**Background**
A regional water authority measures the depth of ponds, rivers and flooded pits, often where no crewed boat can be launched. It is tendering for a small radio-controlled trimaran survey boat that carries an echo sounder and the authority's own satellite receiver. One surveyor brings it by car, carries it to the bank and steers it from there.

**Goals**
- About 100 boats a year, at a selling price of no more than €6,000 without the satellite receiver.
- Payload of 11 kg on deck. With that load 100 mm off the centreline, the boat leans no more than 5 degrees.
- Thrust of 45 N, and five hours on a charge at 1 m/s.
- Works in water 250 mm deep.
- Radio control at 500 m.
- The receiver sits at least 250 mm above the deck. Afloat, it stays within 20 mm of the vertical line through the sounder.

**Constraints**
- Mass without payload: 12 kg at most.
- Packed for the car: 1,400 x 400 mm on the floor. One person packs it and makes it ready without tools.
- The receiver weighs 1.5 kg and has a 5/8-11 UNC female thread. Its support must bear 30 N sideways at the top.
- It runs on 14.8 V lithium packs, for which the authority has chargers.
- Fresh and brackish water, sun, sand, weed and groundings.
- The authority's workshop must be able to change floats, thruster and battery with hand tools.
- The maker moulds plastic goods and has a small machine shop. Its large mouldings vary by up to 1% in length, and it cannot hold metal parts in their moulds.

## Design

**Twenty-one kilograms afloat**

I allow 10 kg for the boat, so with its payload it displaces 21 litres. The load 100 mm off centre makes 11 x 9.81 x 0.1 = 10.8 N m, and the floats must answer it.

A float 740 long and 120 in beam has a waterplane of about 0.069 m². With its centre 522 mm from the centreline, the pair gives a metacentric radius of 2 x 0.069 x 0.522² / 0.021 = 1.79 m. The load's height takes off about 0.1 m. On stiff arms the lean is then 11 x 0.1 / (21 x 1.69), just under 2 degrees. At 250 mm from the centreline it would be about 10 degrees. At 372 mm it would be just under 4, which is little enough for the load but moves the receiver 28 mm off the sounder, where 20 mm is allowed. So I make the boat 1,164 mm wide afloat, yet it must be under 400 mm wide in the car.

**Where the floats go in the car**

Sliding the floats in beside the hull fails: 212 + 2 x 120 = 452 mm. Floats that come off altogether leave loose pieces and fastenings on a muddy bank. I hinge them on two lengthwise axes, 152 mm either side of the centreline, so that they swing down and lie on their sides under the hull. The packed width is 325 mm, and the boat stands on its floats. The long arms make it about 0.5 m high in the car and hold the thruster 150 mm off the floor. They are widest near the centre of mass, so it does not rock back onto its thruster.

**A hinge that stays where it is put**

Each float hangs on two arms. When spread, the arm's shoulder meets the square end of the beam, so buoyancy presses it onto a solid stop. A float pushed right under lifts with about 75 N at 370 mm: 28 N m, or 14 N m an arm. The stop bears about 6 mm above the pivot, so the pivot sees 14 / 0.006 = 2,300 N. Two arm leaves with 98 mm² at the hole carry that at 24 MPa; three times as much at the hole's edge would still be under the 100 MPa or so that moist PA6-GF30 bears.

Lifted out of the water, a float and its arms weigh 1.2 kg and pull down with 3.9 N m. A latch would be one more thing to snag. Instead, disc springs on the pivot screw clamp five interleaved leaves. The nut is run up until the springs lie flat, then backed off an eighth of a turn. After bending the leaves closed, about 1,210 N is left: 4 faces x 1,210 x 0.15 x 6 mm = 4.4 N m a hinge, 8.7 N m a float. After 0.2 mm of wear I expect only about 4.8 N m, until someone takes up the nut. Backed off a quarter of a turn, hinges as worn as that would hold about 3 N m and let the float drop.

**Shells that shrink, on a frame that does not**

Hull and floats are rotomoulded HDPE with 3.2 mm walls: one hollow piece each, no seam to leak, tough on stones. Hand-laid glass fibre would be lighter but costs hours a boat, which the price does not allow. Blow moulds cost too much for 100 hulls a year.

Metal cannot be held in these moulds, so the moulds core blind pockets and self-tapping stainless inserts are screwed in afterwards. No mounting screw then pierces a shell below its deck. The transducer is the one fitting that must pass through the bottom.

The deck screws stand 462 mm apart, so 1% is 4.6 mm. Slots in frame and arms give 2.3 mm each way. The floats' screws stand 494 mm apart and need 4.9 mm, which uses up the screws' own play too, so the arms' slots and wells must be lengthened before release. Each opening is cut from the nearest moulded pockets or recess, never from the bow.

The frame and arms are PA6 with 30% glass, injection-moulded as ribbed channels. A welded aluminium frame would need hinge ends milled on every beam and arm. Moulding puts the leaves, stops and screw seats in at once, and 400 arms a year help to pay for the tool. The frame is split into four quarters to keep the moulds small; aluminium bars inside the channels join them. A submerged float bends each beam most near the middle: where the bar ends, 37.5 N x 0.467 m = 17.5 N m makes about 31 MPa in the channel.

The channels also give. With 6,800 mm⁴, and 6,000 MPa for moist PA6, an arm and its half beam bend 1 mm under 3 x 6,000 x 6,800 / 467³ = 1.2 N. Two of them hold a float with 2.4 N/mm, and the water lifts it with 0.68 N/mm. The metacentric radius falls to 1.79 x 2.4 / 3.08 = 1.39 m, and the lean grows to 11 x 0.1 / (21 x 1.29) = 0.0406 rad, or 2.3 degrees.

**One thruster, turned by a servo**

Two fixed thrusters on the floats would steer without a joint, but they need a second controller and power cables across the folding hinges. Price and reliability both favour one bought thruster, 390 W with a 76 mm propeller, turned 60 degrees each way behind the transom.

Its axis lies 75 mm below the keel. Its lowest screws reach 128 mm below, and the loaded hull draws about 70 mm, so the boat needs 198 mm of water.

The thrust acts through the steering axis and gives no steering torque of its own, only bending. At the lower bush, 45 N x 78 mm = 3.5 N m makes 21 MPa in the 12 mm stainless shaft. The bush centres are 17.2 mm apart and take about 215 and 260 N. Their friction at 0.15 is 475 x 0.15 x 0.006 = 0.43 N m. Two seals add perhaps 0.2 N m. The servo gives 1.1 N m steadily and 3.2 N m stalled, which leaves about 0.5 N m of the steady torque for the flow on a turned nozzle.

An Oldham coupling keeps side load out of the servo. Two lip seals in tandem and an O-ring keep water out of the housing, whose lower joint is submerged. The housing is milled from ASA, which bears sunlight; its base is milled from acetal. A mould for 100 housings a year would not pay.

The housing's tongue slides between two transom lugs and one hitch pin holds it. A printed nylon guard stands ahead of the nozzle against weed.

**Depth and position on one line**

The transducer lies flush in the keel, directly under the mast. The mast is a 32 mm carbon tube with glued aluminium ends, one with a 5/8-11 stud for the receiver. Its milled foot is bolted to the front beam. A pull of 30 N at the top makes 30 x 0.276 = 8.3 N m at the foot's screws, or about 440 N in each; an M5 of annealed 316 yields at about 2,900 N. The adapter's M10 stud is weakest, 7.8 mm across its relief: 30 x 0.267 = 8 N m makes at most 172 MPa there, against 205 MPa.

**Current, cables and aerials**

One 14.8 V, 16 Ah pack holds 237 Wh. It is strapped down under the 286 x 117 mm hatch. At full power the thruster draws 390 / 16 = 24.4 A through a 30 A fuse. The speed controller limits phase current to 24 A, which is 24 x √(2/3) = 19.6 A r.m.s. in 23 A contacts.

One cable arches from a bayonet socket on the aft deck to the steering housing. A loop 175 mm long runs on to the thruster, which needs 155 mm hard over. The aerials hang under the long hatch's ends, about 40 mm above the loaded waterline. A deck switch cuts thruster and servo together.

**Putting it together and taking it apart**

Inserts and transducer go in first, then the two equipped floors through the long hatch's opening, then deck fittings and hatches, which are bought. The frame is joined on the bench and screwed to the deck. The arms are pivoted next and the floats screwed on last, so their slots can find the inserts. The steering unit is built on its base and pinned on.

A float comes off with four screws. For the thruster, unpin the steering unit, undo the housing's four screws and lift it off, unplug the leads, free their cable gland and drive out one spring pin; its own screws are hidden once it is fitted. The battery needs two straps and a plug.

**Against the brief**

- Mass: met, about 10 kg against 12.
- Payload and lean: met by calculation, about 2.3 degrees against 5, with the arms' bending.
- Packed size: met, 1,245 x 325 mm against 1,400 x 400.
- No tools to pack or make ready: met, with hinges, hitch pin, bayonet plug and hand-screwed mast.
- Water depth: met by calculation, 198 mm against 250.
- Thrust of 45 N: to be tested on this hull.
- Five hours at 1 m/s: to be tested. The pack allows 47 W on average. With 4 W for electronics and a third of the rest turned into thrust, drag may reach 14 N.
- Radio at 500 m: to be tested.
- Receiver: thread met; height met, 286 mm above the raised deck against 250; 30 N met by calculation.
- Receiver over sounder: to be tested with the full load 100 mm off centre. I calculate 19.8 mm, which leaves nothing for give in the hinges. The receiver sits 425 mm above the sounder's face, so a lean of 0.0406 rad moves it 17.3 mm aside. One degree of trim moves it 7.4 mm lengthwise, and the slots add 2.3 mm: √(17.3² + 9.7²) = 19.8 mm. The hinges' give has to be worked out before release; if the sum then passes 20 mm, the beams need longer aluminium bars.
- 14.8 V packs: met.
- Brackish water, sun, sand and weed: to be tested.
- Groundings: to be tested on sand and mud, missed on a solid stone at 1 m/s. The loaded boat's 10.5 J need 2 x 10.5 / 445 = 0.047 m of give to spare the shaft, and the mounting is rigid. The steering unit must swing aft before the shaft bends; the load that frees it has to be tested, and the lugs may have to change.
- Hand-tool repairs: met.
- Price: not costed; parts, moulds and hours have to be added up against €6,000 before release. One thruster, rotomoulded shells, bought hatches and a latch-free hinge serve it.

Some weak spots stay open, the first until the steering unit can swing:
- The thruster does not kick up. The shaft yields at about 445 N on the propeller's axis. In a grounding ahead, the lower lug inserts then see about 445 x 165 / 72 / 2 = 510 N each, against an expected 1,500 N.
- The plastic round an M5 insert is only about 2.75 mm thick outside the thread, so one must be pulled from a first moulding.
- Folded, the boat has its centre of mass about 280 mm up, on floats that touch the ground 200 mm apart. It would tip on a cross slope of about 20 degrees, so in the car it should be strapped down by its handles. The authority must be asked whether its cars have lashing points.
- Folded, the boat would capsize; it must be spread before launching. A label on the deck has to say so, and is not in the model yet.

**Thruster too stiff**

The swinging steering unit is not in the model below yet. It holds up the boat's release.

design.py (build123d, millimetres) builds the pieces and their assembly, and ends with product, the parts list, where each made piece names the folder of its shop programs. Its other words: bodies: what moves as one, the first standing still; joins: how the copies of a body hold; joints: a tree, each at 0 in the pose drawn; after: joints that move first; holds_by: the pair that keeps a setting, or hand, or load; lifted: off the floor for this move; flexible: thin and springy; stops: copies that meet at the end of a range; cables: drawn only; order: each copy with the way it comes from, and how far; show: about six seconds of the product at work; comes_out: pulls right out; in_place: wound, tied or threaded where it sits; carries: the load of its use; yearly: how many are made in a year; spec: the ratings, loads, sizes and flows of such a product; turn: leaves its place by turning; drives: what moves each axis; tools: tool points with their payload. Part 1 of 3:

FILE: design.py
"""Folding survey trimaran with one steered thruster, standing folded on its floats.

x runs aft from the bow, port is -y, z is up from the floor.
"""

import functools
import math

from build123d import *


# ---- Shells. A waterline is (height above the keel, x of its nose, half-breadths at the stations).
WALL = 3.2
STATIONS = (0.012, 0.045, 0.11, 0.22, 0.38, 0.55, 0.76, 1)  # shares of a waterline's length
KEEL, DECK, TOP, WELL = 281, 383, 420, 413  # keel, aft deck, raised deck and the floor of its well
HULL_PARTING = KEEL + 93
HULL_LINES = [
    (0, 114, (9, 16, 26, 45, 66, 70, 66, 58)),
    (5, 91, (10, 19, 32, 55, 79, 83, 78, 69)),
    (15, 65, (11, 21, 36, 63, 90, 94, 88, 78)),
    (30, 42, (12, 23, 41, 71, 97, 100, 93, 82)),
    (48, 22, (13, 26, 48, 80, 100, 102, 95, 83)),
    (66, 8, (16, 33, 60, 87, 102, 104, 96, 84)),
    (80, 2, (22, 43, 68, 90, 103, 105, 97, 85)),
    (93, 0, (24, 46, 70, 91, 104, 106, 98, 86)),
    (108, 3, (23, 44, 68, 89, 102, 104, 97, 85)),
    (126, 10, (20, 40, 64, 86, 99, 101, 95, 82)),
    (146, 20, (16, 35, 59, 81, 96, 97, 91, 78)),
]
HULL_LOFT_END, HULL_EDGE_R, BILGE_R = 1170, 8, 14
RAISED_X, STEP_FOOT_X, FOREDECK_KNEE_X = (372, 917), (346, 926), 140
FOREDECK_SLOPE, TRANSOM_RAKE = 2.5, 4
ROUND_HATCH_X, FOREDECK_Z = 241, 386.5
TRANSOM_X, TRANSOM_Z = 1149, 335
WELL_SIZE, WELL_CORNER, WELL_DRAFT, WELL_EDGE_R = (430, 152), 14, 30, 5
SCUPPER_X, SCUPPER_Y, SCUPPER_R, SCUPPER_EDGE_R, SCUPPER_SUMP, SCUPPER_FALL = 160, 78, 14, 3, 1, 2  # two gutters drain the well to starboard
SEAM_W, SEAM_H = 1, 0.4  # the ridge that a mould's parting leaves
SIDE_INSERT_X, SIDE_INSERT_Z = 1090, 340
FLOAT_LINES = [  # height above the keel, x of the nose, half-breadths amidships and at the stern, and how full the entry is
    (0, 104, 44, 25, 3.6),
    (13, 67, 53, 29, 3.6),
    (34, 34, 57, 32.5, 3.5),
    (62, 9, 58.8, 35, 3.1),
    (94, 0, 59.6, 36.5, 2.9),
    (130, 1.5, 56, 33.5, 2.3),
]
FLOAT_STATIONS = (0.001, 0.004, 0.01, 0.025, 0.06, 0.12, 0.21, 0.32, 0.44, 0.56, 0.68, 0.83, 1)  # close together round the stem
FLOAT_BOW_X, FLOAT_LENGTH, FLOAT_DEPTH, FLOAT_LOFT_END = 232, 740, 124, 760
STEM_R, FLOAT_RUN = 4.5, 1.6  # a float's bow is a wedge with this edge; how full its run is
FLOAT_WIDEST = 0.62  # of a waterline's length: under the centre of mass, so that the folded boat stands level on its floats
FLOAT_PARTING, FLOAT_EDGE_R, STERN_R, STERN_SET = -30, 3, 1100, 4
FACET_X, FACET_Y = 415, 45  # a facet lies under each edge of a float's deck; here the deck is widest
FACET_REACH, FACET_TAPER = 440, 18  # so far fore and aft of that, the facet has curved in by so much
FACET_LEAN, FACET_EDGE_R, FACET_RUN_OUT = 27, 4, 0.05  # its blend runs out just above the deck
SLOT_WIDTH, SLOT_DEPTH, SLOT_DRAFT, SLOT_ROOT_R, SLOT_EDGE_R = 28, 22, 2, 1.5, 2.5
# Self-tapping inserts for plastics are screwed flush into blind pockets that the moulds core, so no screw passes through a shell below its deck; an M5 holds about 1,500 N
INSERT_M4, INSERT_M5 = (4, 6.5, 0.75, 6), (5, 8, 1, 10)  # inner thread; outer thread and its pitch; length
POCKET_M4, POCKET_M5, INSERT_LEAD = (5.8, 8.5), (7.1, 13), 0.6  # diameter and depth; the insert's cutting chamfer
SIDE_INSERT, SIDE_POCKET, SIDE_COLLAR = (5, 8.1, 10), (8, 12), (12.5, 2.5)  # set hot: thread, outside and length; its pocket; its hexagon's flats and thickness
INNER_EDGE_R, INNER_DECK_R, INNER_SLOT_R, BOSS_R, BOSS_FLARE = 1.5, 1.2, 1, 4, 1  # as the melt rounds the corners inside
SEAL_WASHER_D, SEAL_WASHER_T, SEAL_WASHER_GAP = 10, 1, 0.8  # under each hatch nut, as bought and as squeezed
VENT_D, VENT_L, VENT_PLAY, VENT_LEAD, VENT_HEAD_D, VENT_HEAD_T = 9, 4, 0.3, 0.4, 12, 1
VENT_RECESS = (14, 2)  # the plug's head lies below the slot's floor, and the arm slides over it

# ---- Frame and arms
BEAM_X = (395, 889)
MID_X, HALF_SPAN = sum(BEAM_X) / 2, (BEAM_X[1] - BEAM_X[0]) / 2
BAR_W, BAR_H, BAR_EDGE_R = 19, 20, 2.5
HINGE_Y, HINGE_Z, RAIL_Y = 152, TOP + BAR_H / 2, 105
MIDDLE_LEAF, LEAF_SLOT, LEAF_L, LEAF_LEAD = 3.6, 4, 28, 0.5  # the beam's leaves are long enough to bend and close the play
PIVOT_D, PIVOT_L, PIVOT_THREAD_L, PIVOT_HEAD = 6, 18, 8, (10, 2.6)  # all five leaves bear on the screw's plain shoulder
# With the leaves drawn together, a knuckle and its springs are 18.2 long. The washer slides over the shoulder's end and leaves the nut 1.2 of take-up.
# The nut is run up until the springs lie flat, and backed off an eighth of a turn, which squeezes each nest 0.05 more than is drawn.
PIVOT_WASHER, PIVOT_NUT_H = (PIVOT_D + 0.1, 10, 1), 5  # bore, outside, thickness
# A nested pair of disc springs lies sunk in each outer leaf, on a shim. They press with 1,360 N, of which about 150 bend the leaves through their play.
# Wet, two knuckles hold 8.7 N m against a float's 3.9 N m, and 4.8 N m after 0.2 of creep or wear, which the nut takes up again
SPRING_D, SPRING_BORE, SPRING_T, SPRING_CONE = 12.5, 6.2, 0.7, 0.3
SPRING_NEST, SPRING_SQUEEZE, SPRING_SHIM, SPRING_WELL_D = 2, 0.2, (7, 13, 0.3), 13.2
SPRING_WELL_L = SPRING_SHIM[2] + SPRING_NEST * SPRING_T + SPRING_CONE - SPRING_SQUEEZE
DRAFT, CHANNEL_W, CHANNEL_TOP, CHANNEL_R, RIB_T = 0.6, 12.3, 6, 1, 2  # beams, rails and arms are ribbed channels, open below
BEAM_BAYS, RAIL_BAYS, ARM_BAYS = (-5, 59, 95, 131), (8.5, 49, 89, 129, 169, HALF_SPAN + 5), (13, 49, 85, 121, 157, 193, 229, 266, 303, 338)
MOUTH_L, MOUTH_EASE, SHUT_OFF_DRAFT = 5, 0.3, 3.5  # a channel's open end is flared: the mould shuts off there, and it leads the splice in
KNUCKLE_END, LEAF_PLAY, PIVOT_HOLE = HINGE_Y + BAR_H / 2 + 0.1, 0.15, PIVOT_D + 0.1
WASHER_M3, WASHER_M5 = (3.2, 7, 0.5), (5.3, 10, 1)
SHRINK_TRAVEL = 2.3  # each way, at each beam and arm: together they take up 1% of a shell's length
BOLT_SLOT_L, BOLT_WELL_L, BOLT_WELL_W = 5.5 + 2 * SHRINK_TRAVEL, WASHER_M5[1] + 2 * SHRINK_TRAVEL, WASHER_M5[1] + 0.4
DECK_BOLT, CUP_SIZE, CUP_WALL, SEAT_T = (16, 12), (BOLT_WELL_L, 17), 3, 4  # a cup on each half beam takes a deck bolt: inboard, and off the centreline
SPLICE_W, SPLICE_H, BEAM_SPLICE_L, RAIL_SPLICE_L = 12, BAR_H / 2 + CHANNEL_TOP, 110, 150
BEAM_TIE_Y, RAIL_TIE_X, TIE_CORE, TIE_THREAD_L = 47, 12, 3.3, 10  # M4 screws that keep a channel from lifting off its splice under load
FOOT_SCREW_Y, HANDLE_SCREW_X = 14, 62.5
FLOAT_REACH, FLOAT_DROP, FLOAT_SCREW_Y = 370, 22, 24  # the float's centre plane and deck, from the hinge
SADDLE_Y, SADDLE_R, SOLE_Z = (332, 403), 14, -FLOAT_DROP - SLOT_DEPTH
HANDLE_L, HANDLE_H, HANDLE_W = 150, 43, 18
CLEAR = {3: 3.4, 4: 4.5, 5: 5.5}  # clearance holes

# ---- Mast. Its two ends are 5/8-11 UNC, as on every survey pole; the adapter stands in the foot on M10.
MAST_X, MAST_D, MAST_BORE, MAST_L = 373, 32, 29, 250
POLE_THREAD, POLE_PITCH, POLE_STUD_L, POLE_RELIEF = 15.875, 2.309, 18, (12.6, 4)
MAST_SPIGOT_L, SOCKET_RIM, HEAD_RIM, GLUE_PLAY = 22, 3, 1.5, 0.3
SOCKET_CHAMFER, HEAD_CHAMFER, ADAPTER_CHAMFER = 2, 0.4, 30  # under the socket's rim; on the head's rim; degrees, on the hexagon's corners
ADAPTER_AF, ADAPTER_H, ADAPTER_THREAD, ADAPTER_STUD_L, ADAPTER_RELIEF, ADAPTER_POLE_L = 22, 12, 10, 16, (7.8, 3), 22
FOOT_W, FOOT_NOSE, FOOT_H, FOOT_CORNER, FOOT_EDGE_R = 42, 18, 19, 14, 3
FOOT_SEAT_X, FOOT_CBORE_D = 1.5, 9.5
BAR_FACE = BAR_W / 2 + 0.05  # where a screw's head meets the drafted side
FOOT_BACK = BEAM_X[0] - BAR_FACE - 0.02 - MAST_X
FOOT_TOP = HINGE_Z + FOOT_H / 2

# ---- Hatches, switch and connector. Each opening is cut from the cored pockets nearest to it, and so shrinks with them.
GASKET_T, GASKET_GAP = 1.5, 1.2  # as cut and as squeezed
FOAM_T, FOAM_GAP = 3, 2  # closed-cell EPDM under both hatches and the connector's plate: 80 N a hatch screw squeezes it, and the deck bows 0.15 between screws
ROUND_LID_D, RING_D, RING_BORE, RING_T, RING_PCD, ROUND_CUT_D = 178, 168, 127, 4, 152, 136
RING_SCREWS = [(RING_PCD / 2 * math.cos(math.radians(a)), RING_PCD / 2 * math.sin(math.radians(a))) for a in range(0, 360, 60)]
LID_POCKET_X, LID_POCKET_ANGLE, LID_PITCH = 40, 20, 4
HATCH_SIZE, HATCH_CLEAR, HATCH_CUT, HATCH_T = (362, 146), (286, 117), (294, 124), 6.5
HATCH_CORNER, CUT_CORNER = 30, 22
HATCH_END_SCREW = (158, 35)
HATCH_SIDE_SCREWS = [(x, s * 68) for x in (-125, 0, 125) for s in (-1, 1)]
HATCH_END_SCREWS = [(a * HATCH_END_SCREW[0], b * HATCH_END_SCREW[1]) for a in (-1, 1) for b in (-1, 1)]
HATCH_SCREWS = HATCH_SIDE_SCREWS + HATCH_END_SCREWS
LID_SIZE, LID_CORNER, LID_Z, LID_T, LID_STEP = (336, 132), 38, 7, 6, (96, 16, 1)  # the step lies along the lid's edge, by the latch
LID_RIBS, LID_RIB_T, LID_RIB_H = (278, 102), 2.5, 15  # they carry the latch's pull out to the corners
LID_SEAL, LID_GROOVE, LID_SEAL_SET = (3, 4), (3.6, 2.3), 3  # soft sponge, squeezed 1.2 by 50 N, of which the latch takes 27
LID_HINGE_X, LID_HINGE_Y, LID_HINGE_Z, KNUCKLE_R = 70, 69.8, 10, 3.2
LATCH_Y, LID_OPEN = -40, 111
SWITCH_AT, SWITCH_THREAD, SWITCH_HOLE, SWITCH_PIVOT, SWITCH_TILT = (843, -37), 12, 12.2, 5, 13
CONNECTOR_X, PLATE_SIZE, PLATE_T, PLATE_CORNER, PLATE_BOLTS = 1083, 50, 4, 4, 38
SHELL_D, SHELL_H, SHELL_FLANGE, SHELL_FLANGE_T, SHELL_BOLTS, SHELL_REAR_D, CONNECTOR_CUT_D = 22.2, 14, 30, 1.6, 23, 21, 24  # MIL-DTL-26482, shell 14
PLATE_SPACER = (4.3, 7, FOAM_GAP)  # the screws clamp the plate on spacers that stand on the inserts, so only the foam pulls at an insert, with 30 N
PLATE_TOP = DECK + FOAM_GAP + PLATE_T

# ---- Inside the hull
TRANSDUCER_D, TRANSDUCER_CUT_D, TRANSDUCER_FLANGE_D, KEEL_RECESS = 48, 49, 68, 4.2
BEARER_SIZE, BEARER_X, BEARER_PILOT, FLOOR_SCREW_Y = (15, 112, 12), (535, 689, 709, 780, 912), 3.2, 49  # the last is screwed to its floor and only stands on the hull
FLOOR_W, FLOOR_T, FLOOR_CORNER, FORE_FLOOR_X, AFT_FLOOR_X = 112, 4, 12, (510, 698), (700, 980)
FLOOR_Z = KEEL + WALL + BEARER_SIZE[2]
FLOOR_TOP = FLOOR_Z + FLOOR_T
BATTERY_SIZE, BATTERY_X, PAD_SIZE, PAD_T, PAD_GAP = (195, 80, 55), 715, (30, 74), 3, 2.2  # aft, to trim the boat against a receiver on the mast
STOP_SIZE, STOP_SCREW_Y, STOP_PILOT_L = (12, 80, 32), 28, 12  # a padded stop at each end of the battery
STOP_X = [BATTERY_X + s * (BATTERY_SIZE[0] / 2 + PAD_GAP + STOP_SIZE[0] / 2) for s in (-1, 1)]
STRAP_X, STRAP_W, STRAP_T = (650, 758), 20, 1.5
SOUNDER_X, SOUNDER_SIZE, SOUNDER_SCREW_Y = 867, (70, 76, 34), 45
SOUNDER_PLUGS = {"transducer": (22, -20), "supply": (-22, 25), "aerial": (0, 3)}
BOARD_X, BOARD_SIZE, BOARD_CORNER, BOARD_T, BOARD_HOLES, SPACER_L = 555, (80, 84), 3, 1.6, (70, 74), 10
BOARD_TOP = FLOOR_TOP + SPACER_L + BOARD_T
POWER_SOCKETS = {"battery": (-33, -12), "controller": (33, -12)}  # an XT60's chamfered end, at +y, is minus
XT60_PITCH, PLUG_GRIP, FUSE_PEG = 7.2, 0.03, (-20.6, -26.25)
SIGNAL_SOCKETS, SIGNAL_PITCH = {"sounder": (-20, 36), "switch": (-7, 36), "receiver": (7, 36), "servo": (21, 36)}, 2.5
SIGNAL_PINS = {"sounder": 4, "switch": 2, "receiver": 3, "servo": 3}  # only sockets that are wired alike take the same plug
CONTROLLER_AT, CONTROLLER_SIZE, CONTROLLER_SCREW_Y = (944, 0), (68, 39, 30), 25
PHASE_AT, PHASE_SECTION, PHASE_L, PHASE_ENTRY, PHASE_TIE = (736, 49), (14, 13), 16, 8, (3.6, 1)  # the MT60 on the motor's leads, under the hatch
SHELF_SIZE, SHELF_SCREW_X, SHELF_SEAT_X = (36, 92, 10), 9, (15, 19)  # one under each end of the long hatch keeps an aerial 40 above the loaded waterline
SHELF_WELL_D, SHELF_WEB, SHELF_EDGE_R = 12, 2, 2  # nuts and screw tips lie 2.5 deep in wells, so a battery that is lifted too far meets a smooth face
RECEIVER_SIZE, AERIAL_L, SOUNDER_AERIAL_SIZE, TAB_T = (20, 33, 10), 40, (12, 40, 3), 2

LUG_SIZE, LUG_Z, LUG_SCREW, LUG_SEAT = (16, 100, 21), (26, -39), (36, -3), 7  # LUG_Z: up the transom; LUG_SCREW: (y, z)
LUG_CORNER, LUG_CBORE_D, LUG_GROOVE = 2, 11, 3  # the groove centres the tongue
PIN_D, PIN_HOLE, PIN_LEAD_D, PIN_X, CLIP_WIRE = 5, 5.2, 7, 10, 1
STEER_X, STEER_RANGE, PROP_Z = 1211, 60, 206
HOUSING_Z, HOUSING_W, HOUSING_AFT, HOUSING_WALL, TONGUE_W, TONGUE_PLAY, TONGUE_LEAD = (297, 374), 66, 22, 4, 50, 0.3, 3
TONGUE_X, TONGUE_H, HOUSING_FACE = 1, LUG_Z[0] - LUG_Z[1] - LUG_SIZE[2] + 2 * (LUG_GROOVE - TONGUE_PLAY), LUG_SIZE[0] + 0.2  # from the transom
ROOM_X, ROOM_W, ROOM_CORNER = (-39.5, 18.5), 58, 17  # from the steering axis
BASE_T, BASE_SPIGOT, SPIGOT_PLAY, BASE_FRONT, BASE_CORNER, BASE_EDGE_R = 5, 12, 0.15, -47, 4, 2
BASE_TOP = HOUSING_Z[0]  # base and housing are screwed hard together
CORD_D, CORD_GROOVE_Z, CORD_GROOVE_W, CORD_GAP = 2, 1.3, 2.7, 1.55  # the O-ring round the spigot is squeezed 22% and fills 75% of its groove
SEAL_LEAD, BUSH_LEAD, LEAD_ANGLE = 0.6, 0.4, 30  # lead-ins, a side
BASE_SCREWS = [(x, s * 27.5) for x in (-39, 16.5) for s in (-1, 1)]
LOWER_BOSS = (32, -23.2)  # diameter, and its end from the base's joint face
SHAFT_D, SHAFT_PLAY, SHAFT_L, BUSH_OD, BUSH_L, BUSH_FLANGE, BUSH_FLANGE_T = 12, 0.03, 59, 14, 9, 20, 1  # the shaft bears 445 N on the propeller's axis
# Two lip seals with stainless springs stand in tandem, both lips toward the water; the room between them is packed with waterproof grease
SEAL_OD, SEAL_W, SEAL_BACK, SEAL_SPRING_D, SEAL_COUNT = 22, 5, 1.3, 1.1, 2
SEAL_DEPTH = SEAL_COUNT * SEAL_W + BUSH_FLANGE_T  # the inner one stops on the lower bush
SHAFT_NOSE, HUB_CHAMFER, SPRING_PIN_D, SPRING_PIN_LEAD_D = (0.9, 2.5), 0.5, 3, 4
FLANGE_D, FLANGE_H, FLANGE_SEAT, FLANGE_CBORE_D, PAD_BOLTS, PAD_R = 36, 15.5, 5, 6, 19, 52  # the thruster's pad: four M3 on a 19 square
FLANGE_Z = PROP_Z + PAD_R
# An Oldham coupling lets the shaft float against the servo, so that the bushes alone take the thrust; the flange meets the base before the hub can push on the servo
COUPLER_D, COUPLER_L, HUB_L, COUPLER_PIN_Z, FLANGE_PIN_Z = 22, 10.2, 7, 3.5, 8
DRIVE_SLOT, DRIVE_PLAY, DISC_WEB, DISC_TONGUE_H = (5, 2.8), 0.05, 2, 2.6
COUPLER_Z = BASE_TOP + BASE_SPIGOT + 1
SPLINE_D, SPLINE_ROOT_D, SPLINE_TEETH, SPLINE_PLAY = 5.9, 5.3, 25, 0.04  # the 25-tooth servo spline
STANDOFF_L, STANDOFF_STUD_L, STANDOFF_HOLE_L, SERVO_HOLES = 30, 6, 7.5, [(x, y) for x in (-34.85, 14.65) for y in (-5, 5)]
SERVO_Z = BASE_TOP + BASE_SPIGOT + STANDOFF_L + 2.5
ROOF_GLAND, SIDE_GLAND, GLAND_THREAD, GLAND_L, GLAND_HOLE, INSERT_HOLE = (-22, 18.5), (-10.5, 326), 10, 11, 10.2, (4, 9)  # (x, y) and (x, z); a box spanner fits the roof's nut
BULLETS, BULLET_D, BULLET_L, SERVO_PLUG_AT, SERVO_PLUG_SIZE, HOUSING_PLUG_Z = [(10, 18.5), (4, 15.5), (4, 21.5)], 5, 12, (-5, -19), (8, 3, 14), 336  # plugs in the housing
NOZZLE_R, ARM_SCREW_X, GUARD_TAB_T, CONE_SCREW = 49, -26.5, 2.5, (-64, 13)

# ---- Frames of reference
FOREDECK = Location((ROUND_HATCH_X, 0, FOREDECK_Z), (0, -FOREDECK_SLOPE, 0))
TRANSOM = Location((TRANSOM_X, 0, TRANSOM_Z), (0, TRANSOM_RAKE, 0))
RING = FOREDECK * Pos(0, 0, FOAM_GAP)
HATCH = Pos(MID_X, 0, WELL + FOAM_GAP)
THRUSTER = Pos(STEER_X, 0, PROP_Z)
AFT, FORWARD, OVER = Rot(0, 90, 0), Rot(0, -90, 0), Rot(180, 0, 0)  # turn a piece's z aft, forward or down
UP, DOWN = (Align.CENTER, Align.CENTER, Align.MIN), (Align.CENTER, Align.CENTER, Align.MAX)
SIDES = (-1, 1)


def square(pitch_x, pitch_y=None):
    """The four corners of a hole pattern."""
    return [(a * pitch_x / 2, b * (pitch_y or pitch_x) / 2) for a in SIDES for b in SIDES]


def tan(degrees):
    return math.tan(math.radians(degrees))


def transom_x(z):
    return TRANSOM_X + (z - TRANSOM_Z) * tan(TRANSOM_RAKE)


def foredeck_z(x):
    return FOREDECK_Z + (x - ROUND_HATCH_X) * tan(FOREDECK_SLOPE)


def outline(*corners):
    """A polygon through (u, v) or (u, v, radius) corners."""
    with BuildSketch() as sketch:
        Polygon(*[c[:2] for c in corners], align=None)
        for corner in corners:
            if len(corner) > 2:
                fillet(sketch.vertices().sort_by_distance((*corner[:2], 0))[0], corner[2])
    return sketch.sketch


def turned(*corners, axis=Axis.Z):
    """A solid of revolution: (r, z) corners about z, or (x, r) corners about x."""
    with BuildPart() as part:
        with BuildSketch(Plane.XZ):
            add(outline(*corners))
        revolve(axis=axis)
    return part.part


DECK_INSERTS = [(x + way * DECK_BOLT[0], s * DECK_BOLT[1], TOP) for x, way in zip(BEAM_X, (1, -1)) for s in SIDES]
PLATE_INSERTS = [(CONNECTOR_X + x, y, DECK) for x, y in square(PLATE_BOLTS)]
SLOT_X = [x - FLOAT_BOW_X for x in BEAM_X]
FLOAT_INSERTS = [(x, s * FLOAT_SCREW_Y, -SLOT_DEPTH) for x in SLOT_X for s in SIDES]
VENT_AT = (SLOT_X[1], 0, -SLOT_DEPTH - VENT_RECESS[1])
LUGS = [TRANSOM * Pos(0, 0, LUG_Z[0]), TRANSOM * Pos(0, 0, LUG_Z[1]) * OVER]  # their grooves face each other
LUG_SCREWS = [at * Pos(0, s * LUG_SCREW[0], LUG_SCREW[1]) * AFT for at in LUGS for s in SIDES]


# ======== Rotomoulded shells ========


def loft_waterlines(rows, stations):
    """A solid through waterlines, each given by its nose and its starboard points."""
    roots = [math.sqrt(s) for s in stations]
    steps = [1 - u for u in reversed(roots)] + [1] + [1 + u for u in roots]
    curves = [Edge.make_spline([Vector(p.X, -p.Y, p.Z) for p in row[:0:-1]] + row, parameters=steps) for row in rows]
    return Solid.make_loft([Wire([c, Edge.make_line(c @ 1, c @ 0)]) for c in curves])


def faired(lines, keel, end, wall, stations=STATIONS):
    """The body of a table of waterlines, or with a wall the room inside it."""
    rows = [[Vector(nose, 0, keel + h)] + [Vector(nose + s * (end - nose), y, keel + h) for s, y in zip(stations, breadths)] for h, nose, breadths in lines]
    body = loft_waterlines(rows, stations)
    if not wall:
        return body
    skin = body.faces().sort_by(SortBy.AREA)[-1]
    inward = [[-skin.normal_at(p) for p in row] for row in rows]
    inward[0] = [(n + Vector(0, 0, 1)) / (1 + n.Z) for n in inward[0]]  # mitred with the flat bottom
    inward[-1] = [Vector(n.X, n.Y, 0) / (1 - n.Z**2) for n in inward[-1]]
    return loft_waterlines([[p + n * wall for p, n in zip(row, ways)] for row, ways in zip(rows, inward)], stations)


def float_waterline(height, nose, beam, stern, entry):
    """A float's waterline: the stem's round edge opens into a wedge, which curves to the widest place and runs in to the stern."""
    fore = FLOAT_WIDEST * (FLOAT_LOFT_END - nose)

    def half_breadth(x):
        if x > fore:
            return beam - (beam - stern) * ((x - fore) / (FLOAT_LENGTH - nose - fore)) ** FLOAT_RUN
        return STEM_R * math.sqrt(1 - math.exp(-2 * x / STEM_R)) + (beam - STEM_R) * (1 - (1 - x / fore) ** entry)

    return height, nose, [half_breadth(s * (FLOAT_LOFT_END - nose)) for s in FLOAT_STATIONS]


def pin_room(size, wall=0, flare=0):
    """What a pin of the mould takes out of a shell's body: itself, or the boss that the wall forms round it."""
    r, depth = size[0] / 2 + wall, size[1] + wall
    root = [(r, -wall - flare), (r + 2 * flare, flare - wall)] if flare else []
    return turned((0, 1), (0, -depth), (r, -depth, BOSS_R) if wall else (r, -depth), *root, (r + 2 * flare, 1))


def side_collar(proud=0):
    """The side insert's hexagon, which lies flush in the wall and holds it against turning."""
    with BuildPart() as collar:
        with BuildSketch(Plane.XY.offset(proud)):
            RegularPolygon(SIDE_COLLAR[0] / 2, 6, major_radius=False, rotation=30)
        extrude(amount=-SIDE_COLLAR[1] - proud)
    return collar.part


def seam(body, z):
    """The ridge round a shell where the halves of its mould meet."""
    parting = (body & Face.make_rect(3000, 3000, Plane.XY.offset(z))).face().outer_wire()
    box = parting.bounding_box()
    grown = lambda by: scale(parting, (1 + 2 * by / box.size.X, 1 + 2 * by / box.size.Y, 1), about=box.center(), mode=Mode.PRIVATE).wire()
    return Solid.make_loft([Pos(0, 0, -SEAM_W) * grown(-SEAM_H), grown(SEAM_H), Pos(0, 0, SEAM_W) * grown(-SEAM_H)], ruled=True)


@functools.cache
def hull_body(wall=0):
    """The centre hull as the mould shapes it, or with a wall the room inside."""
    low, mitre = KEEL - 30, wall * tan(45 - WELL_DRAFT / 2)
    with BuildPart() as body:
        add(faired(HULL_LINES, KEEL, HULL_LOFT_END, wall))
        fillet(body.faces().sort_by(Axis.Z)[0].edges().filter_by(GeomType.LINE, reverse=True), BILGE_R - wall)
        with BuildSketch(Plane.XZ):  # transom, aft deck, raised deck and foredeck
            add(outline((-20, low), (transom_x(low), low), (transom_x(DECK), DECK, 11), (STEP_FOOT_X[1], DECK, 14), (RAISED_X[1], TOP, 12), (RAISED_X[0], TOP, 14),
                        (STEP_FOOT_X[0], foredeck_z(STEP_FOOT_X[0]), 16), (FOREDECK_KNEE_X, foredeck_z(FOREDECK_KNEE_X), 600), (-20, DECK + 1)))
            if wall:
                offset(amount=-wall)
        extrude(amount=150, both=True, mode=Mode.INTERSECT)
        skin = body.faces().sort_by(SortBy.AREA)[-1]
        fillet([e for e in skin.edges() if e.bounding_box().max.Z > HULL_PARTING - 20], HULL_EDGE_R - wall)
        with BuildSketch(Plane.XY.offset(WELL - wall)):  # the well for the long hatch
            with Locations((MID_X, 0)):
                RectangleRounded(WELL_SIZE[0] + 2 * mitre, WELL_SIZE[1] + 2 * mitre, WELL_CORNER + mitre)
        extrude(amount=TOP - WELL + 2, taper=-WELL_DRAFT, mode=Mode.SUBTRACT)
        flats = body.faces().filter_by(Plane.XY).sort_by(Axis.Z)
        floor, rim = flats[-2].edges(), flats[-1].inner_wires()[0].edges()
        fillet(floor, WELL_EDGE_R + wall)
        fillet(rim, WELL_EDGE_R - wall)
        r = TRANSDUCER_FLANGE_D / 2 + 1.5 + mitre  # the transducer lies flush in the keel
        with Locations((MAST_X, 0, KEEL + wall)):
            add(turned((0, -1), (r + (KEEL_RECESS + 1) * tan(WELL_DRAFT), -1), (r, KEEL_RECESS), (0, KEEL_RECESS)), mode=Mode.SUBTRACT)
        with Locations(*[Pos(MID_X + s * SCUPPER_X, SCUPPER_Y, WELL - SCUPPER_SUMP + SCUPPER_R) * Rot(-90 - SCUPPER_FALL, 0, 0) * Rot(0, 0, -90) for s in SIDES]):
            r = SCUPPER_R + wall
            add(turned((0, -r), (r, -r, r - 1), (r, 40), (0, 40)), mode=Mode.SUBTRACT)
        fillet(body.edges(Select.NEW), INNER_EDGE_R if wall else SCUPPER_EDGE_R)
        for pocket, places in ((POCKET_M5, DECK_INSERTS + LUG_SCREWS), (POCKET_M4, PLATE_INSERTS)):
            with Locations(*places):
                add(pin_room(pocket, wall, BOSS_FLARE if wall else 0), mode=Mode.SUBTRACT)
        with Locations(side_insert_place()):
            add(pin_room(SIDE_POCKET, wall), mode=Mode.SUBTRACT)
            add(pin_room((SIDE_COLLAR[0] + 1, SIDE_COLLAR[1]), wall) if wall else side_collar(1), mode=Mode.SUBTRACT)
    return body.part


@functools.cache
def side_insert_place():
    """On the port side near the stern, with z out of the wall."""
    line = Axis((SIDE_INSERT_X, 0, SIDE_INSERT_Z), (0, -1, 0))
    point, normal = min(faired(HULL_LINES, KEEL, HULL_LOFT_END, 0).find_intersection_points(line), key=lambda hit: hit[0].Y)
    return Location(Plane(point, x_dir=Vector(0, 0, 1).cross(normal), z_dir=normal))


def make_centre_hull():
    through = 2 * WALL + 2
    with BuildPart() as openings:
        with BuildSketch(Plane.XY.offset(WELL)):
            with Locations((MID_X, 0)):
                RectangleRounded(*HATCH_CUT, CUT_CORNER)
                with Locations(*HATCH_SCREWS):
                    Circle(CLEAR[4] / 2)
            with Locations(SWITCH_AT):
                Circle(SWITCH_HOLE / 2)
        extrude(amount=through / 2, both=True)
        with Locations((ROUND_HATCH_X, 0, FOREDECK_Z)):
            Cylinder(ROUND_CUT_D / 2, 2 * through)
        with Locations(*[FOREDECK * Pos(x, y) for x, y in RING_SCREWS]):
            Cylinder(CLEAR[4] / 2, through)
        with Locations((CONNECTOR_X, 0, DECK)):
            Cylinder(CONNECTOR_CUT_D / 2, through)
        with Locations((MAST_X, 0, KEEL + KEEL_RECESS)):
            Cylinder(TRANSDUCER_CUT_D / 2, through)
    with BuildPart() as hull:
        add(hull_body())
        add(seam(hull_body(), HULL_PARTING))
        with Locations(*PLATE_INSERTS):  # their pockets reach down to the parting
            add(pin_room(POCKET_M4), mode=Mode.SUBTRACT)
        add(hull_body(WALL), mode=Mode.SUBTRACT)
        add(openings.part, mode=Mode.SUBTRACT)
    return hull.part


@functools.cache
def float_body(wall=0):
    """A float as the mould shapes it, its deck on z = 0, or with a wall the room inside."""
    low = -FLOAT_DEPTH - 10
    half, top = SLOT_WIDTH / 2, SLOT_WIDTH / 2 + (SLOT_DEPTH + 5) * tan(SLOT_DRAFT)
    with BuildPart() as body:
        add(faired([float_waterline(*line) for line in FLOAT_LINES], -FLOAT_DEPTH, FLOAT_LOFT_END, wall, FLOAT_STATIONS))
        with BuildSketch(Plane.XZ):  # deck and blunt stern
            with BuildLine():
                RadiusArc((FLOAT_LENGTH, 0), (FLOAT_LENGTH - STERN_SET, low), STERN_R)
                Polyline((FLOAT_LENGTH - STERN_SET, low), (-20, low), (-20, 0), (FLOAT_LENGTH, 0))
            make_face()
            if wall:
                offset(amount=-wall)
        extrude(amount=100, both=True, mode=Mode.INTERSECT)
        fillet([e for e in body.edges() if e.center().X > FLOAT_LENGTH - 15 or e.center().Z > -1 - wall], INNER_DECK_R if wall else FLOAT_EDGE_R)
        with BuildSketch(Plane.XZ):  # slots for the arms
            with Locations(*[(x, 0) for x in SLOT_X]):
                add(outline((-top, 5), (-half, -SLOT_DEPTH, SLOT_ROOT_R), (half, -SLOT_DEPTH, SLOT_ROOT_R), (top, 5)))
            if wall:
                offset(amount=wall)
        extrude(amount=100, both=True, mode=Mode.SUBTRACT)
        slots = [e for e in body.edges() if min(abs(e.center().X - x) for x in SLOT_X) < top + wall + 1 and e.bounding_box().size.X < 2 * (top + wall)]
        fillet([e for e in slots if e.center().Z > -1 - wall or e.geom_type != GeomType.LINE], INNER_SLOT_R if wall else SLOT_EDGE_R)
        lean, high, blend = tan(FACET_LEAN), FACET_RUN_OUT - wall, FACET_EDGE_R / 2 if wall else FACET_EDGE_R
        for k in (-1, 0, 1):  # each facet meets the side in a crease that sweeps down between the slots
            y = FACET_Y - abs(k) * FACET_TAPER - wall / math.cos(math.radians(FACET_LEAN))
            with BuildSketch(Plane.YZ.offset(FACET_X + k * FACET_REACH)):
                add(outline((low * lean - y, low), (y - low * lean, low), (y - high * lean, high, blend), (high * lean - y, high, blend)))
        loft(mode=Mode.INTERSECT)
        with Locations(*FLOAT_INSERTS):
            add(pin_room(POCKET_M5, wall), mode=Mode.SUBTRACT)
        with Locations((*VENT_AT[:2], -SLOT_DEPTH)):
            add(pin_room(VENT_RECESS, wall), mode=Mode.SUBTRACT)
        with Locations(VENT_AT):  # the neck round the mould's vent tube
            add(pin_room((VENT_D, VENT_L), wall), mode=Mode.SUBTRACT)
    return body.part


def make_float():
    with BuildPart() as shell:
        add(float_body())
        add(seam(float_body(), FLOAT_PARTING))
        with Locations(*FLOAT_INSERTS):  # their pockets reach below the parting
            add(pin_room(POCKET_M5), mode=Mode.SUBTRACT)
        add(float_body(WALL), mode=Mode.SUBTRACT)
        with Locations(VENT_AT):  # open until its plug is welded in
            Hole(VENT_D / 2, VENT_L + 2 * WALL)
    return shell.part


def make_vent_plug():
    r = (VENT_D - VENT_PLAY) / 2
    return turned((0, -VENT_L), (r - VENT_LEAD, -VENT_L), (r, VENT_LEAD - VENT_L), (r, 0), (VENT_HEAD_D / 2, 0), (VENT_HEAD_D / 2, VENT_HEAD_T), (0, VENT_HEAD_T))


# ======== Frame ========


def bays(stations, rib):
    """The middle and the length of each bay between ribs."""
    return [((a + b) / 2, b - a - rib) for a, b in zip(stations, stations[1:])]


def frame_core(length, ease=0, lean=DRAFT):
    """The core of one bay, along x."""
    roof = Plane.XY.offset(CHANNEL_TOP + ease)
    with BuildPart() as core:
        with BuildSketch(roof):
            RectangleRounded(length, CHANNEL_W + 2 * ease, 2 * CHANNEL_R)
        extrude(amount=-SPLICE_H - ease - 1)
        draft(core.faces().filter_by(Plane.XY, reverse=True), roof, lean)
        fillet(core.edges().group_by(Axis.Z)[-1], CHANNEL_R)
    return core.part


def spring_cores():
    """The cores of the disc springs' wells, one in each outer leaf. A well is open below, so it drains and needs no slide"""
    r, low, lean = SPRING_WELL_D / 2, -BAR_H / 2 - 1, math.radians(SHUT_OFF_DRAFT)
    flank = [(r / math.cos(lean) - low * math.tan(lean), low), (r * math.cos(lean), r * math.sin(lean))]
    floor = [(BAR_W / 2 - SPRING_WELL_L - (r - z) * tan(DRAFT), z) for z in (-low, low)]
    with BuildPart() as cores:
        with BuildSketch(Plane.YZ):
            Circle(r)
            Polygon(*flank, *[(-y, z) for y, z in reversed(flank)], align=None)
        extrude(amount=BAR_W)
        with BuildSketch(Plane.XZ):
            Polygon(*floor, *[(BAR_W / 2 + 2 - z * math.tan(lean), z) for z in (low, -low)], align=None)
        extrude(amount=BAR_H, both=True, mode=Mode.INTERSECT)
        mirror(about=Plane.YZ)
    return cores.part


def frame_cores():
    with BuildPart() as cores:
        for y, length in bays(BEAM_BAYS, RIB_T):
            with Locations(Pos(0, -y) * Rot(0, 0, 90)):
                add(frame_core(length))
        for x, length in bays(RAIL_BAYS, RIB_T):
            with Locations((x, -RAIL_Y)):
                add(frame_core(length))
        with Locations(Rot(0, 0, 90), Pos(HALF_SPAN, -RAIL_Y)):
            add(frame_core(2 * MOUTH_L, MOUTH_EASE, SHUT_OFF_DRAFT))
        with Locations((0, -HINGE_Y)):
            add(spring_cores())
    return cores.part


@functools.cache
def frame_moulding():
    """Half a beam along -y with its knuckle, and half a rail along +x; their middle height is z = 0."""
    h, w, lean = BAR_H / 2, BAR_W / 2, BAR_H / 2 * tan(DRAFT)
    cup_x, cup_y, beyond = DECK_BOLT[0] + CUP_SIZE[0] / 2 + CUP_WALL, -DECK_BOLT[1] - CUP_SIZE[1] / 2 - CUP_WALL, -KNUCKLE_END - 5
    with BuildPart() as quarter:
        with BuildSketch(Plane.XY.offset(-h)):
            add(outline((-w, -lean), (-w, beyond), (w, beyond), (w, -RAIL_Y - w, 3), (HALF_SPAN - lean, -RAIL_Y - w), (HALF_SPAN - lean, -RAIL_Y + w),
                        (w, -RAIL_Y + w, 3), (w, cup_y, 2), (cup_x, cup_y, 8), (cup_x, -lean)))
        extrude(amount=BAR_H)
        draft(quarter.faces().filter_by(Plane.XY, reverse=True), Plane.XY, DRAFT)
        fillet([e for e in quarter.edges().group_by(Axis.Z)[-1] if -KNUCKLE_END < e.center().Y < -1 and e.center().X < HALF_SPAN - 1], BAR_EDGE_R)
        with BuildSketch(Plane.YZ):  # round below, for the arm's shoulder to swing by; square above, as its stop
            add(outline((1, -h - 1), (1, h + 1), (-HINGE_Y, h + 1), (-HINGE_Y, h), (lean - KNUCKLE_END, h, 2), (-lean - KNUCKLE_END, -h, h + 1), (5 - HINGE_Y, -h), (5 - HINGE_Y, -h - 1)))
        extrude(amount=HALF_SPAN + 1, both=True, mode=Mode.INTERSECT)
        add(frame_cores(), mode=Mode.SUBTRACT)
        with BuildSketch(Plane.XY.offset(BAR_H)):  # slots for the arm's leaves
            with Locations(*[(s * (MIDDLE_LEAF + LEAF_SLOT) / 2, -KNUCKLE_END) for s in SIDES]):
                Rectangle(LEAF_SLOT + 4 * lean, 2 * LEAF_L)
        extrude(amount=-2 * BAR_H, taper=DRAFT, mode=Mode.SUBTRACT)
        with BuildSketch(Plane.XY.offset(SEAT_T - h)):
            with Locations((DECK_BOLT[0], -DECK_BOLT[1])):
                RectangleRounded(*CUP_SIZE, 4)
        extrude(amount=BAR_H, taper=-1, mode=Mode.SUBTRACT)
        with BuildSketch(Plane.XY.offset(-h)):
            with Locations((DECK_BOLT[0], -DECK_BOLT[1])):
                SlotOverall(BOLT_SLOT_L, CLEAR[5])
        extrude(amount=SEAT_T + 1, taper=-DRAFT, mode=Mode.SUBTRACT)
        with Locations((HALF_SPAN - HANDLE_SCREW_X, -RAIL_Y)):
            Hole(CLEAR[5] / 2, BAR_H)
        with Locations((0, -BEAM_TIE_Y, h), (HALF_SPAN - RAIL_TIE_X, -RAIL_Y, h)):
            CounterSinkHole(CLEAR[4] / 2, 4.5, h, 90)
        for s in SIDES:  # finger scoops under the handle
            with Locations(Pos(HALF_SPAN, -RAIL_Y + s * (BAR_W / 2 + 2), h + 3) * AFT):
                add(turned((0, -48), (2, -48), (7, -32, 30), (7, 1), (0, 1)), mode=Mode.SUBTRACT)
    return quarter.part


def make_frame_quarter_left():
    with BuildPart() as quarter:
        add(frame_moulding())
        with Locations(Pos(0, -HINGE_Y) * AFT):
            Hole(PIVOT_HOLE / 2, BAR_W)
        with Locations(Pos(-BAR_W / 2, -FOOT_SCREW_Y) * AFT):
            Hole(CLEAR[5] / 2, BAR_W / 2)
    return quarter.part


def make_frame_quarter_right():
    with BuildPart() as quarter:
        add(make_frame_quarter_left())
        mirror(about=Plane.XZ, mode=Mode.REPLACE)
    return quarter.part


BEAM_TIES, RAIL_TIES = [(0, s * BEAM_TIE_Y) for s in SIDES], [(s * RAIL_TIE_X, 0) for s in SIDES]


def splice_bar(length_x, length_y, ties):
    with BuildPart() as bar:
        with Locations((0, 0, CHANNEL_TOP)):
            Box(length_x, length_y, SPLICE_H, align=DOWN)
        fillet(bar.edges().filter_by(Axis.X if length_x > length_y else Axis.Y), CHANNEL_R)
        with Locations(*[(x, y, CHANNEL_TOP) for x, y in ties]):
            CounterBoreHole(TIE_CORE / 2, 4 / 2, TIE_THREAD_L, SPLICE_H)  # M4
    return bar.part


def make_beam_splice():
    with BuildPart() as splice:
        add(splice_bar(SPLICE_W, BEAM_SPLICE_L, BEAM_TIES))
        with Locations(*[Pos(0, s * FOOT_SCREW_Y) * AFT for s in SIDES]):
            Hole(5 / 2, SPLICE_W)  # M5
    return splice.part


def make_rail_splice():
    with BuildPart() as splice:
        add(splice_bar(RAIL_SPLICE_L, SPLICE_W, RAIL_TIES))
        with Locations(*[(s * HANDLE_SCREW_X, 0) for s in SIDES]):
            Hole(CLEAR[5] / 2, SPLICE_H)
    return splice.part


def arm_underside():
    return [(BAR_H / 2, -BAR_H / 2), (SADDLE_Y[0], -BAR_H / 2, SADDLE_R), (SADDLE_Y[0] + 2, SOLE_Z)]


def arm_cores():
    width, between = CHANNEL_W + 2 * (CHANNEL_TOP - SOLE_Z) * tan(DRAFT), FLOAT_SCREW_Y - 7.5
    with BuildPart() as cores:
        with BuildSketch(Plane.XY.offset(SOLE_Z - 1)):
            for y, length in bays(ARM_BAYS, RIB_T / 2) + [(FLOAT_REACH, 2 * between)]:
                with Locations((0, y)):
                    RectangleRounded(width, length, 2)
        extrude(amount=BAR_H - SOLE_Z, taper=DRAFT)
        with BuildSketch(Plane.YZ):
            add(outline((0, SOLE_Z - 2), (SADDLE_Y[1], SOLE_Z - 2), (SADDLE_Y[1], -4), (SADDLE_Y[0] + 8, CHANNEL_TOP, 400), (0, CHANNEL_TOP)))
        extrude(amount=BAR_W, both=True, mode=Mode.INTERSECT)
        fillet([e for e in cores.edges() if e.bounding_box().min.Z > SOLE_Z], CHANNEL_R)
    return cores.part


def arm_leaves():
    """Two leaves, drafted both ways from their middle height."""
    r, lean = BAR_H / 2 - 0.3, BAR_H / 2 * tan(DRAFT)
    inner, outer = MIDDLE_LEAF / 2 + LEAF_PLAY, MIDDLE_LEAF / 2 + LEAF_SLOT - LEAF_PLAY
    with BuildPart() as leaves:
        with BuildSketch(Plane.XZ):
            Polygon((inner, 0), (inner + lean, -BAR_H / 2), (outer - lean, -BAR_H / 2), (outer, 0), (outer - lean, BAR_H / 2), (inner + lean, BAR_H / 2), align=None)
            mirror(about=Plane.YZ)
        extrude(amount=BAR_H, both=True)
        with BuildSketch(Plane.YZ):
            Circle(r)
            Rectangle(r + 1.5, 2 * r, align=(Align.MIN, Align.CENTER))
        extrude(amount=BAR_W, both=True, mode=Mode.INTERSECT)
        for s in SIDES:  # lead-ins at their tips
            with BuildSketch():
                Polygon(*[(s * x, y) for x, y in ((inner, 2 - r), (inner + 1.5 * LEAF_LEAD, -1 - r), (inner, -1 - r))], align=None)
                Polygon(*[(s * x, y) for x, y in ((outer, 2 - r), (outer - 1.5 * LEAF_LEAD, -1 - r), (outer, -1 - r))], align=None)
            extrude(amount=BAR_H / 2, both=True, taper=-DRAFT, mode=Mode.SUBTRACT)
    return leaves.part


@functools.cache
def arm_moulding():
    """Hinged on the x axis, reaching along +y, with its saddle below."""
    h, tip = BAR_H / 2, SADDLE_Y[1]
    half = lambda z: BAR_W / 2 - z * tan(DRAFT)
    screws = [(0, FLOAT_REACH + s * FLOAT_SCREW_Y) for s in SIDES]
    with BuildPart() as arm:
        with BuildSketch(Plane.YZ):
            add(outline(*arm_underside(), (tip, SOLE_Z), (tip - 1, 0, SADDLE_R), (SADDLE_Y[0] + 8, h, 400), (h + BAR_H * tan(DRAFT), h)))
        extrude(amount=BAR_W, both=True)
        with BuildSketch(Plane.XZ):
            Polygon(*[(s * half(z), z) for s, z in ((-1, SOLE_Z - 1), (1, SOLE_Z - 1), (1, BAR_H), (-1, BAR_H))], align=None)
        extrude(amount=-tip - 1, mode=Mode.INTERSECT)
        fillet([e for e in arm.edges() if abs(e.center().X) > 1 and e.center().Y > h + 1 and (e.center().Z > -h + 1 or e.center().Y > tip - 2)], BAR_EDGE_R)
        add(arm_cores(), mode=Mode.SUBTRACT)
        add(arm_leaves())
        with BuildSketch(Plane.XY.offset(SOLE_Z + SEAT_T)):  # wells for the float's screws
            with Locations(*screws):
                SlotOverall(BOLT_WELL_L, BOLT_WELL_W)
        extrude(amount=BAR_H - SOLE_Z, taper=-DRAFT, mode=Mode.SUBTRACT)
        with BuildSketch(Plane.XY.offset(SOLE_Z)):
            with Locations(*screws):
                SlotOverall(BOLT_SLOT_L, CLEAR[5])
        extrude(amount=SEAT_T + 1, taper=-DRAFT, mode=Mode.SUBTRACT)
    return arm.part


def make_arm():
    with BuildPart() as arm:
        add(arm_moulding())
        with Locations(AFT):
            Hole(PIVOT_HOLE / 2, BAR_W)
    return arm.part


@functools.cache
def handle_solids():
    """A bought two-shot handle: its whole body, and the room that the soft grip takes in it."""
    half = HANDLE_L / 2
    with BuildPart() as whole:
        with BuildSketch(Plane.XZ):
            add(outline((-half, 0), (-55, 0), (-49, 30, 18), (49, 30, 18), (55, 0), (half, 0), (half, 19, 3), (40, HANDLE_H, 30), (-40, HANDLE_H, 30), (-half, 19, 3)))
        extrude(amount=HANDLE_W / 2, both=True)
        fillet([e for e in whole.edges().filter_by(Plane.XZ) if e.center().Z > 1], 2)
    with BuildPart() as soft:
        with BuildSketch(Plane.XZ):  # lining with five finger waves
            add(outline((-58.4, -1), (58.4, -1), (51.5, 33, 21), (-51.5, 33, 21)))
            with GridLocations(17.5, 1, 5, 1):
                with Locations((0, 31)):
                    Ellipse(7.5, 4.4)
        extrude(amount=HANDLE_W, both=True)
        with Locations(*[Pos(12 * (k - 3.5), 0, HANDLE_H - (3.2 if k in (0, 7) else 0.8)) * Rot(90, 0, 0) for k in range(8)]):
            Cylinder(3, 2 * HANDLE_W)  # eight ribs, fed by a spine
        with Locations((0, 0, 31)):
            Box(84, 4, 10, align=UP)
    return whole.part, soft.part


def make_handle():
    whole, soft = handle_solids()
    with BuildPart() as handle:
        add(whole)
        add(soft, mode=Mode.SUBTRACT)
        with Locations(*[(s * HANDLE_SCREW_X, 0) for s in SIDES]):
            Hole(5 / 2, 13)  # M5
    return handle.part


def make_handle_grip():
    whole, soft = handle_solids()
    with BuildPart() as grip:
        add(whole)
        add(soft, mode=Mode.INTERSECT)
    return grip.part

# ======== Mast ========


def foot_outline():
    w = FOOT_W / 2
    return outline((FOOT_BACK, -w), (FOOT_BACK, w), (-FOOT_NOSE, w, FOOT_CORNER), (-FOOT_NOSE, -w, FOOT_CORNER))


def make_mast_foot():
    """The mast's axis is z, the top face z = 0; the flat back lies on the front beam."""
    with BuildPart() as foot:
        with BuildSketch():
            add(foot_outline())
        extrude(amount=-FOOT_H)
        fillet([e for e in foot.edges().group_by(Axis.Z)[-1] if e.center().X < FOOT_BACK - 1], FOOT_EDGE_R)
        Hole(ADAPTER_THREAD / 2, FOOT_H)  # M10
        with Locations(*[Pos(-FOOT_NOSE, s * FOOT_SCREW_Y, -FOOT_H / 2) * FORWARD for s in SIDES]):
            CounterBoreHole(CLEAR[5] / 2, FOOT_CBORE_D / 2, FOOT_NOSE + FOOT_SEAT_X, FOOT_NOSE + FOOT_BACK)
    return foot.part


def stud(d, length, relief, z, way=1):
    """(r, z) corners of a threaded stud that stands on z: relief, thread and chamfered end."""
    r, neck, c = d / 2, relief[0] / 2, (d - relief[0]) / 2
    return [(neck, z), (neck, z + way * relief[1]), (r, z + way * relief[1]), (r, z + way * (length - c)), (r - c, z + way * length), (0, z + way * length)]


def make_mast_adapter():
    with BuildPart() as adapter:
        with BuildSketch():
            RegularPolygon(ADAPTER_AF / 2, 6, major_radius=False)
        extrude(amount=ADAPTER_H)
        r, drop = ADAPTER_AF / 2, 2 * tan(ADAPTER_CHAMFER)
        add(turned((0, 0), (r, 0), (r + 2, drop), (r + 2, ADAPTER_H - drop), (r, ADAPTER_H), (0, ADAPTER_H)), mode=Mode.INTERSECT)
        add(turned((0, 0), *stud(ADAPTER_THREAD, ADAPTER_STUD_L, ADAPTER_RELIEF, 0, -1)))
        add(turned((0, ADAPTER_H), *stud(POLE_THREAD, ADAPTER_POLE_L, POLE_RELIEF, ADAPTER_H)))
    return adapter.part


def make_mast_socket():
    r, top = (MAST_BORE - GLUE_PLAY) / 2, SOCKET_RIM + MAST_SPIGOT_L
    return turned((POLE_THREAD / 2, 0), (MAST_D / 2 - SOCKET_CHAMFER, 0), (MAST_D / 2, SOCKET_CHAMFER), (MAST_D / 2, SOCKET_RIM),
                  (r, SOCKET_RIM), (r, top - 1), (r - 1, top), (POLE_THREAD / 2, top))


def make_mast_head():
    r = (MAST_BORE - GLUE_PLAY) / 2
    return turned((0, -MAST_SPIGOT_L), (r - 1, -MAST_SPIGOT_L), (r, 1 - MAST_SPIGOT_L), (r, 0), (MAST_D / 2, 0),
                  (MAST_D / 2, HEAD_RIM - HEAD_CHAMFER), (MAST_D / 2 - HEAD_CHAMFER, HEAD_RIM), *stud(POLE_THREAD, POLE_STUD_L, POLE_RELIEF, HEAD_RIM))


def make_mast_tube():
    return make_sleeve(MAST_BORE, MAST_D, MAST_L)


def make_thread_cap():
    r, h = POLE_THREAD / 2, POLE_STUD_L + 1
    return turned((r, 0), (r + 0.8, 0), (r + 0.8, h - 0.5), (r + 1.6, h), (r + 1.6, h + 0.8), (0, h + 0.8), (0, h - 0.5), (r, h - 0.5))


# ======== Hatches (bought) and their gaskets ========


def make_round_hatch_ring():
    r, skirt = RING_BORE / 2, ROUND_CUT_D / 2 - 1
    with BuildPart() as ring:
        add(turned((r, -12), (skirt, -12), (skirt, 0), (RING_D / 2, 0), (RING_D / 2, RING_T, 2), (r, RING_T)))
        with Locations(*[(x, y, RING_T) for x, y in RING_SCREWS]):
            CounterSinkHole(CLEAR[4] / 2, 4.5, RING_T, 90)
    return ring.part


def make_round_hatch_lid():
    r, rim, under = RING_BORE / 2, ROUND_LID_D / 2, RING_T + 0.4
    with BuildPart() as lid:
        add(turned((0, under + 1.6), (r - 7, under + 1.6), (r - 7, -8), (r, -8), (r, under), (rim - 3, under), (rim - 3, 0.5), (rim, 0.5), (rim, under + 2.8, 4), (r - 8, under + 4.6), (0, under + 4.6)))
        add(turned((r + 2, under - 1), (r + 5, under - 1), (r + 5, under + 1), (r + 2, under + 1)), mode=Mode.SUBTRACT)  # the seal's groove
        for depth, grow, mode in ((17, 2, Mode.ADD), (15, 0, Mode.SUBTRACT)):  # two finger pockets
            with BuildSketch(Plane.XY.offset(under + 4.6)):
                with PolarLocations(LID_POCKET_X, 2, LID_POCKET_ANGLE):
                    add(outline((-11, -7, 4), (11, -15, 4), (11, 15, 4), (-11, 7, 4)))
                if grow:
                    offset(amount=grow)
            extrude(amount=-depth, mode=mode)
    return lid.part


def make_round_lid_seal():
    return make_sleeve(RING_BORE + 4.6, RING_BORE + 9.4, 1.7)


def make_round_hatch_gasket():
    with BuildPart() as gasket:
        with BuildSketch():
            Circle(RING_D / 2)
            Circle(ROUND_CUT_D / 2, mode=Mode.SUBTRACT)
            with Locations(*RING_SCREWS):
                Circle(CLEAR[4] / 2, mode=Mode.SUBTRACT)
        extrude(amount=FOAM_T)
    return gasket.part


def make_long_hatch_frame():
    with BuildPart() as frame:
        with BuildSketch():
            RectangleRounded(*HATCH_SIZE, HATCH_CORNER)
        extrude(amount=HATCH_T)
        fillet(frame.edges().group_by(Axis.Z)[-1], 0.4)
        with BuildSketch():
            RectangleRounded(HATCH_CUT[0] - 1, HATCH_CUT[1] - 1, CUT_CORNER)
        extrude(amount=-9)
        with BuildSketch():
            RectangleRounded(*HATCH_CLEAR, CUT_CORNER - 3)
        extrude(amount=10, both=True, mode=Mode.SUBTRACT)
        with BuildSketch(Plane.XY.offset(HATCH_T)):  # the seal's groove
            add(lid_seal_outline(LID_GROOVE[0]))
        extrude(amount=-LID_GROOVE[1], mode=Mode.SUBTRACT)
        with Locations(*[Pos(a * LID_HINGE_X + b * 11.2, LID_HINGE_Y, LID_HINGE_Z) * AFT for a in SIDES for b in SIDES]):
            Cylinder(KNUCKLE_R, 7.6)
            Box(5, 2 * KNUCKLE_R - 1, 7.6, align=(Align.MIN, Align.CENTER, Align.CENTER))
            Hole(3 / 2, 4)
        with Locations(*[(x, y, HATCH_T) for x, y in HATCH_SCREWS]):
            CounterSinkHole(CLEAR[4] / 2, 4.5, HATCH_T, 90)
    return frame.part


def lid_seal_outline(width):
    with BuildSketch() as band:
        for grow, mode in ((2 * LID_SEAL_SET + width, Mode.ADD), (2 * LID_SEAL_SET - width, Mode.SUBTRACT)):
            RectangleRounded(HATCH_CLEAR[0] + grow, HATCH_CLEAR[1] + grow, CUT_CORNER - 3 + grow / 2, mode=mode)
    return band.sketch


def make_long_lid_seal():
    with BuildPart() as seal:
        add(lid_seal_outline(LID_SEAL[0]))
        extrude(amount=LID_SEAL[1])
    return seal.part


def make_long_hatch_lid():
    """On the hatch frame's coordinates."""
    top = LID_Z + LID_T
    with BuildPart() as lid:
        with BuildSketch(Plane.XY.offset(LID_Z)):
            RectangleRounded(*LID_SIZE, LID_CORNER)
        extrude(amount=LID_T)
        fillet(lid.edges().group_by(Axis.Z)[-1], 3)
        with BuildSketch(Plane.XY.offset(LID_Z)):  # ribbed underneath
            with GridLocations(46, 52, 6, 2):
                RectangleRounded(43, 49, 4)
            with Locations((0, LATCH_Y)):
                Rectangle(56, 50, mode=Mode.SUBTRACT)
        extrude(amount=LID_T / 2, mode=Mode.SUBTRACT)
        with BuildSketch(Plane.XY.offset(LID_Z - LID_RIB_H)):
            RectangleRounded(*LID_RIBS, CUT_CORNER - 6)
            offset(amount=-LID_RIB_T, mode=Mode.SUBTRACT)
            with GridLocations(92, 1, 2, 1):
                Rectangle(LID_RIB_T, LID_RIBS[1] - LID_RIB_T)
        extrude(amount=LID_RIB_H + LID_T / 2)
        with Locations(*[Pos(s * LID_HINGE_X, LID_HINGE_Y, LID_HINGE_Z) * AFT for s in SIDES]):
            Cylinder(LID_T / 2, 14.4)
            Box(LID_T, 8, 14.4, align=(Align.CENTER, Align.MAX, Align.CENTER))
            Hole(3.1 / 2, 8)
        with BuildSketch(Plane.XY.offset(top)):
            with Locations((0, -LID_SIZE[1] / 2)):
                RectangleRounded(LID_STEP[0], 2 * LID_STEP[1], 5)
        extrude(amount=-LID_STEP[2], mode=Mode.SUBTRACT)
        with BuildSketch(Plane.XY.offset(top)):  # the latch's rectangular recess
            with Locations((0, LATCH_Y)):
                RectangleRounded(32, 38, 3)
        extrude(amount=-3.5, mode=Mode.SUBTRACT)
        with Locations((0, LATCH_Y, top)):
            Hole(4.1, LID_T)
    return lid.part


def make_hatch_latch():
    """A quarter-turn latch; its cam lies under the frame's skirt."""
    seat = LID_Z + LID_T - 3.5
    with BuildPart() as latch:
        add(turned((0, -12), (4, -12), (4, LID_Z - 2), (7, LID_Z - 2), (7, LID_Z - 0.1), (4, LID_Z - 0.1), (4, seat), (13, seat), (13, seat + 1), (0, seat + 1)))
        with Locations((0, 0, seat + 1)):
            Box(5, 25, 3.5, align=UP)
        with BuildSketch(Plane.XZ.offset(-5)):  # the cam, with a ramp on each side
            Polygon((-8, -16), (8, -16), (8, -12), (2, -9), (-2, -9), (-8, -12), align=None)
        extrude(amount=27)
    return latch.part


def make_long_hatch_gasket():
    with BuildPart() as gasket:
        with BuildSketch():
            RectangleRounded(*HATCH_SIZE, HATCH_CORNER)
            RectangleRounded(*HATCH_CUT, CUT_CORNER, mode=Mode.SUBTRACT)
            with Locations(*HATCH_SCREWS):
                Circle(CLEAR[4] / 2, mode=Mode.SUBTRACT)
        extrude(amount=FOAM_T)
    return gasket.part
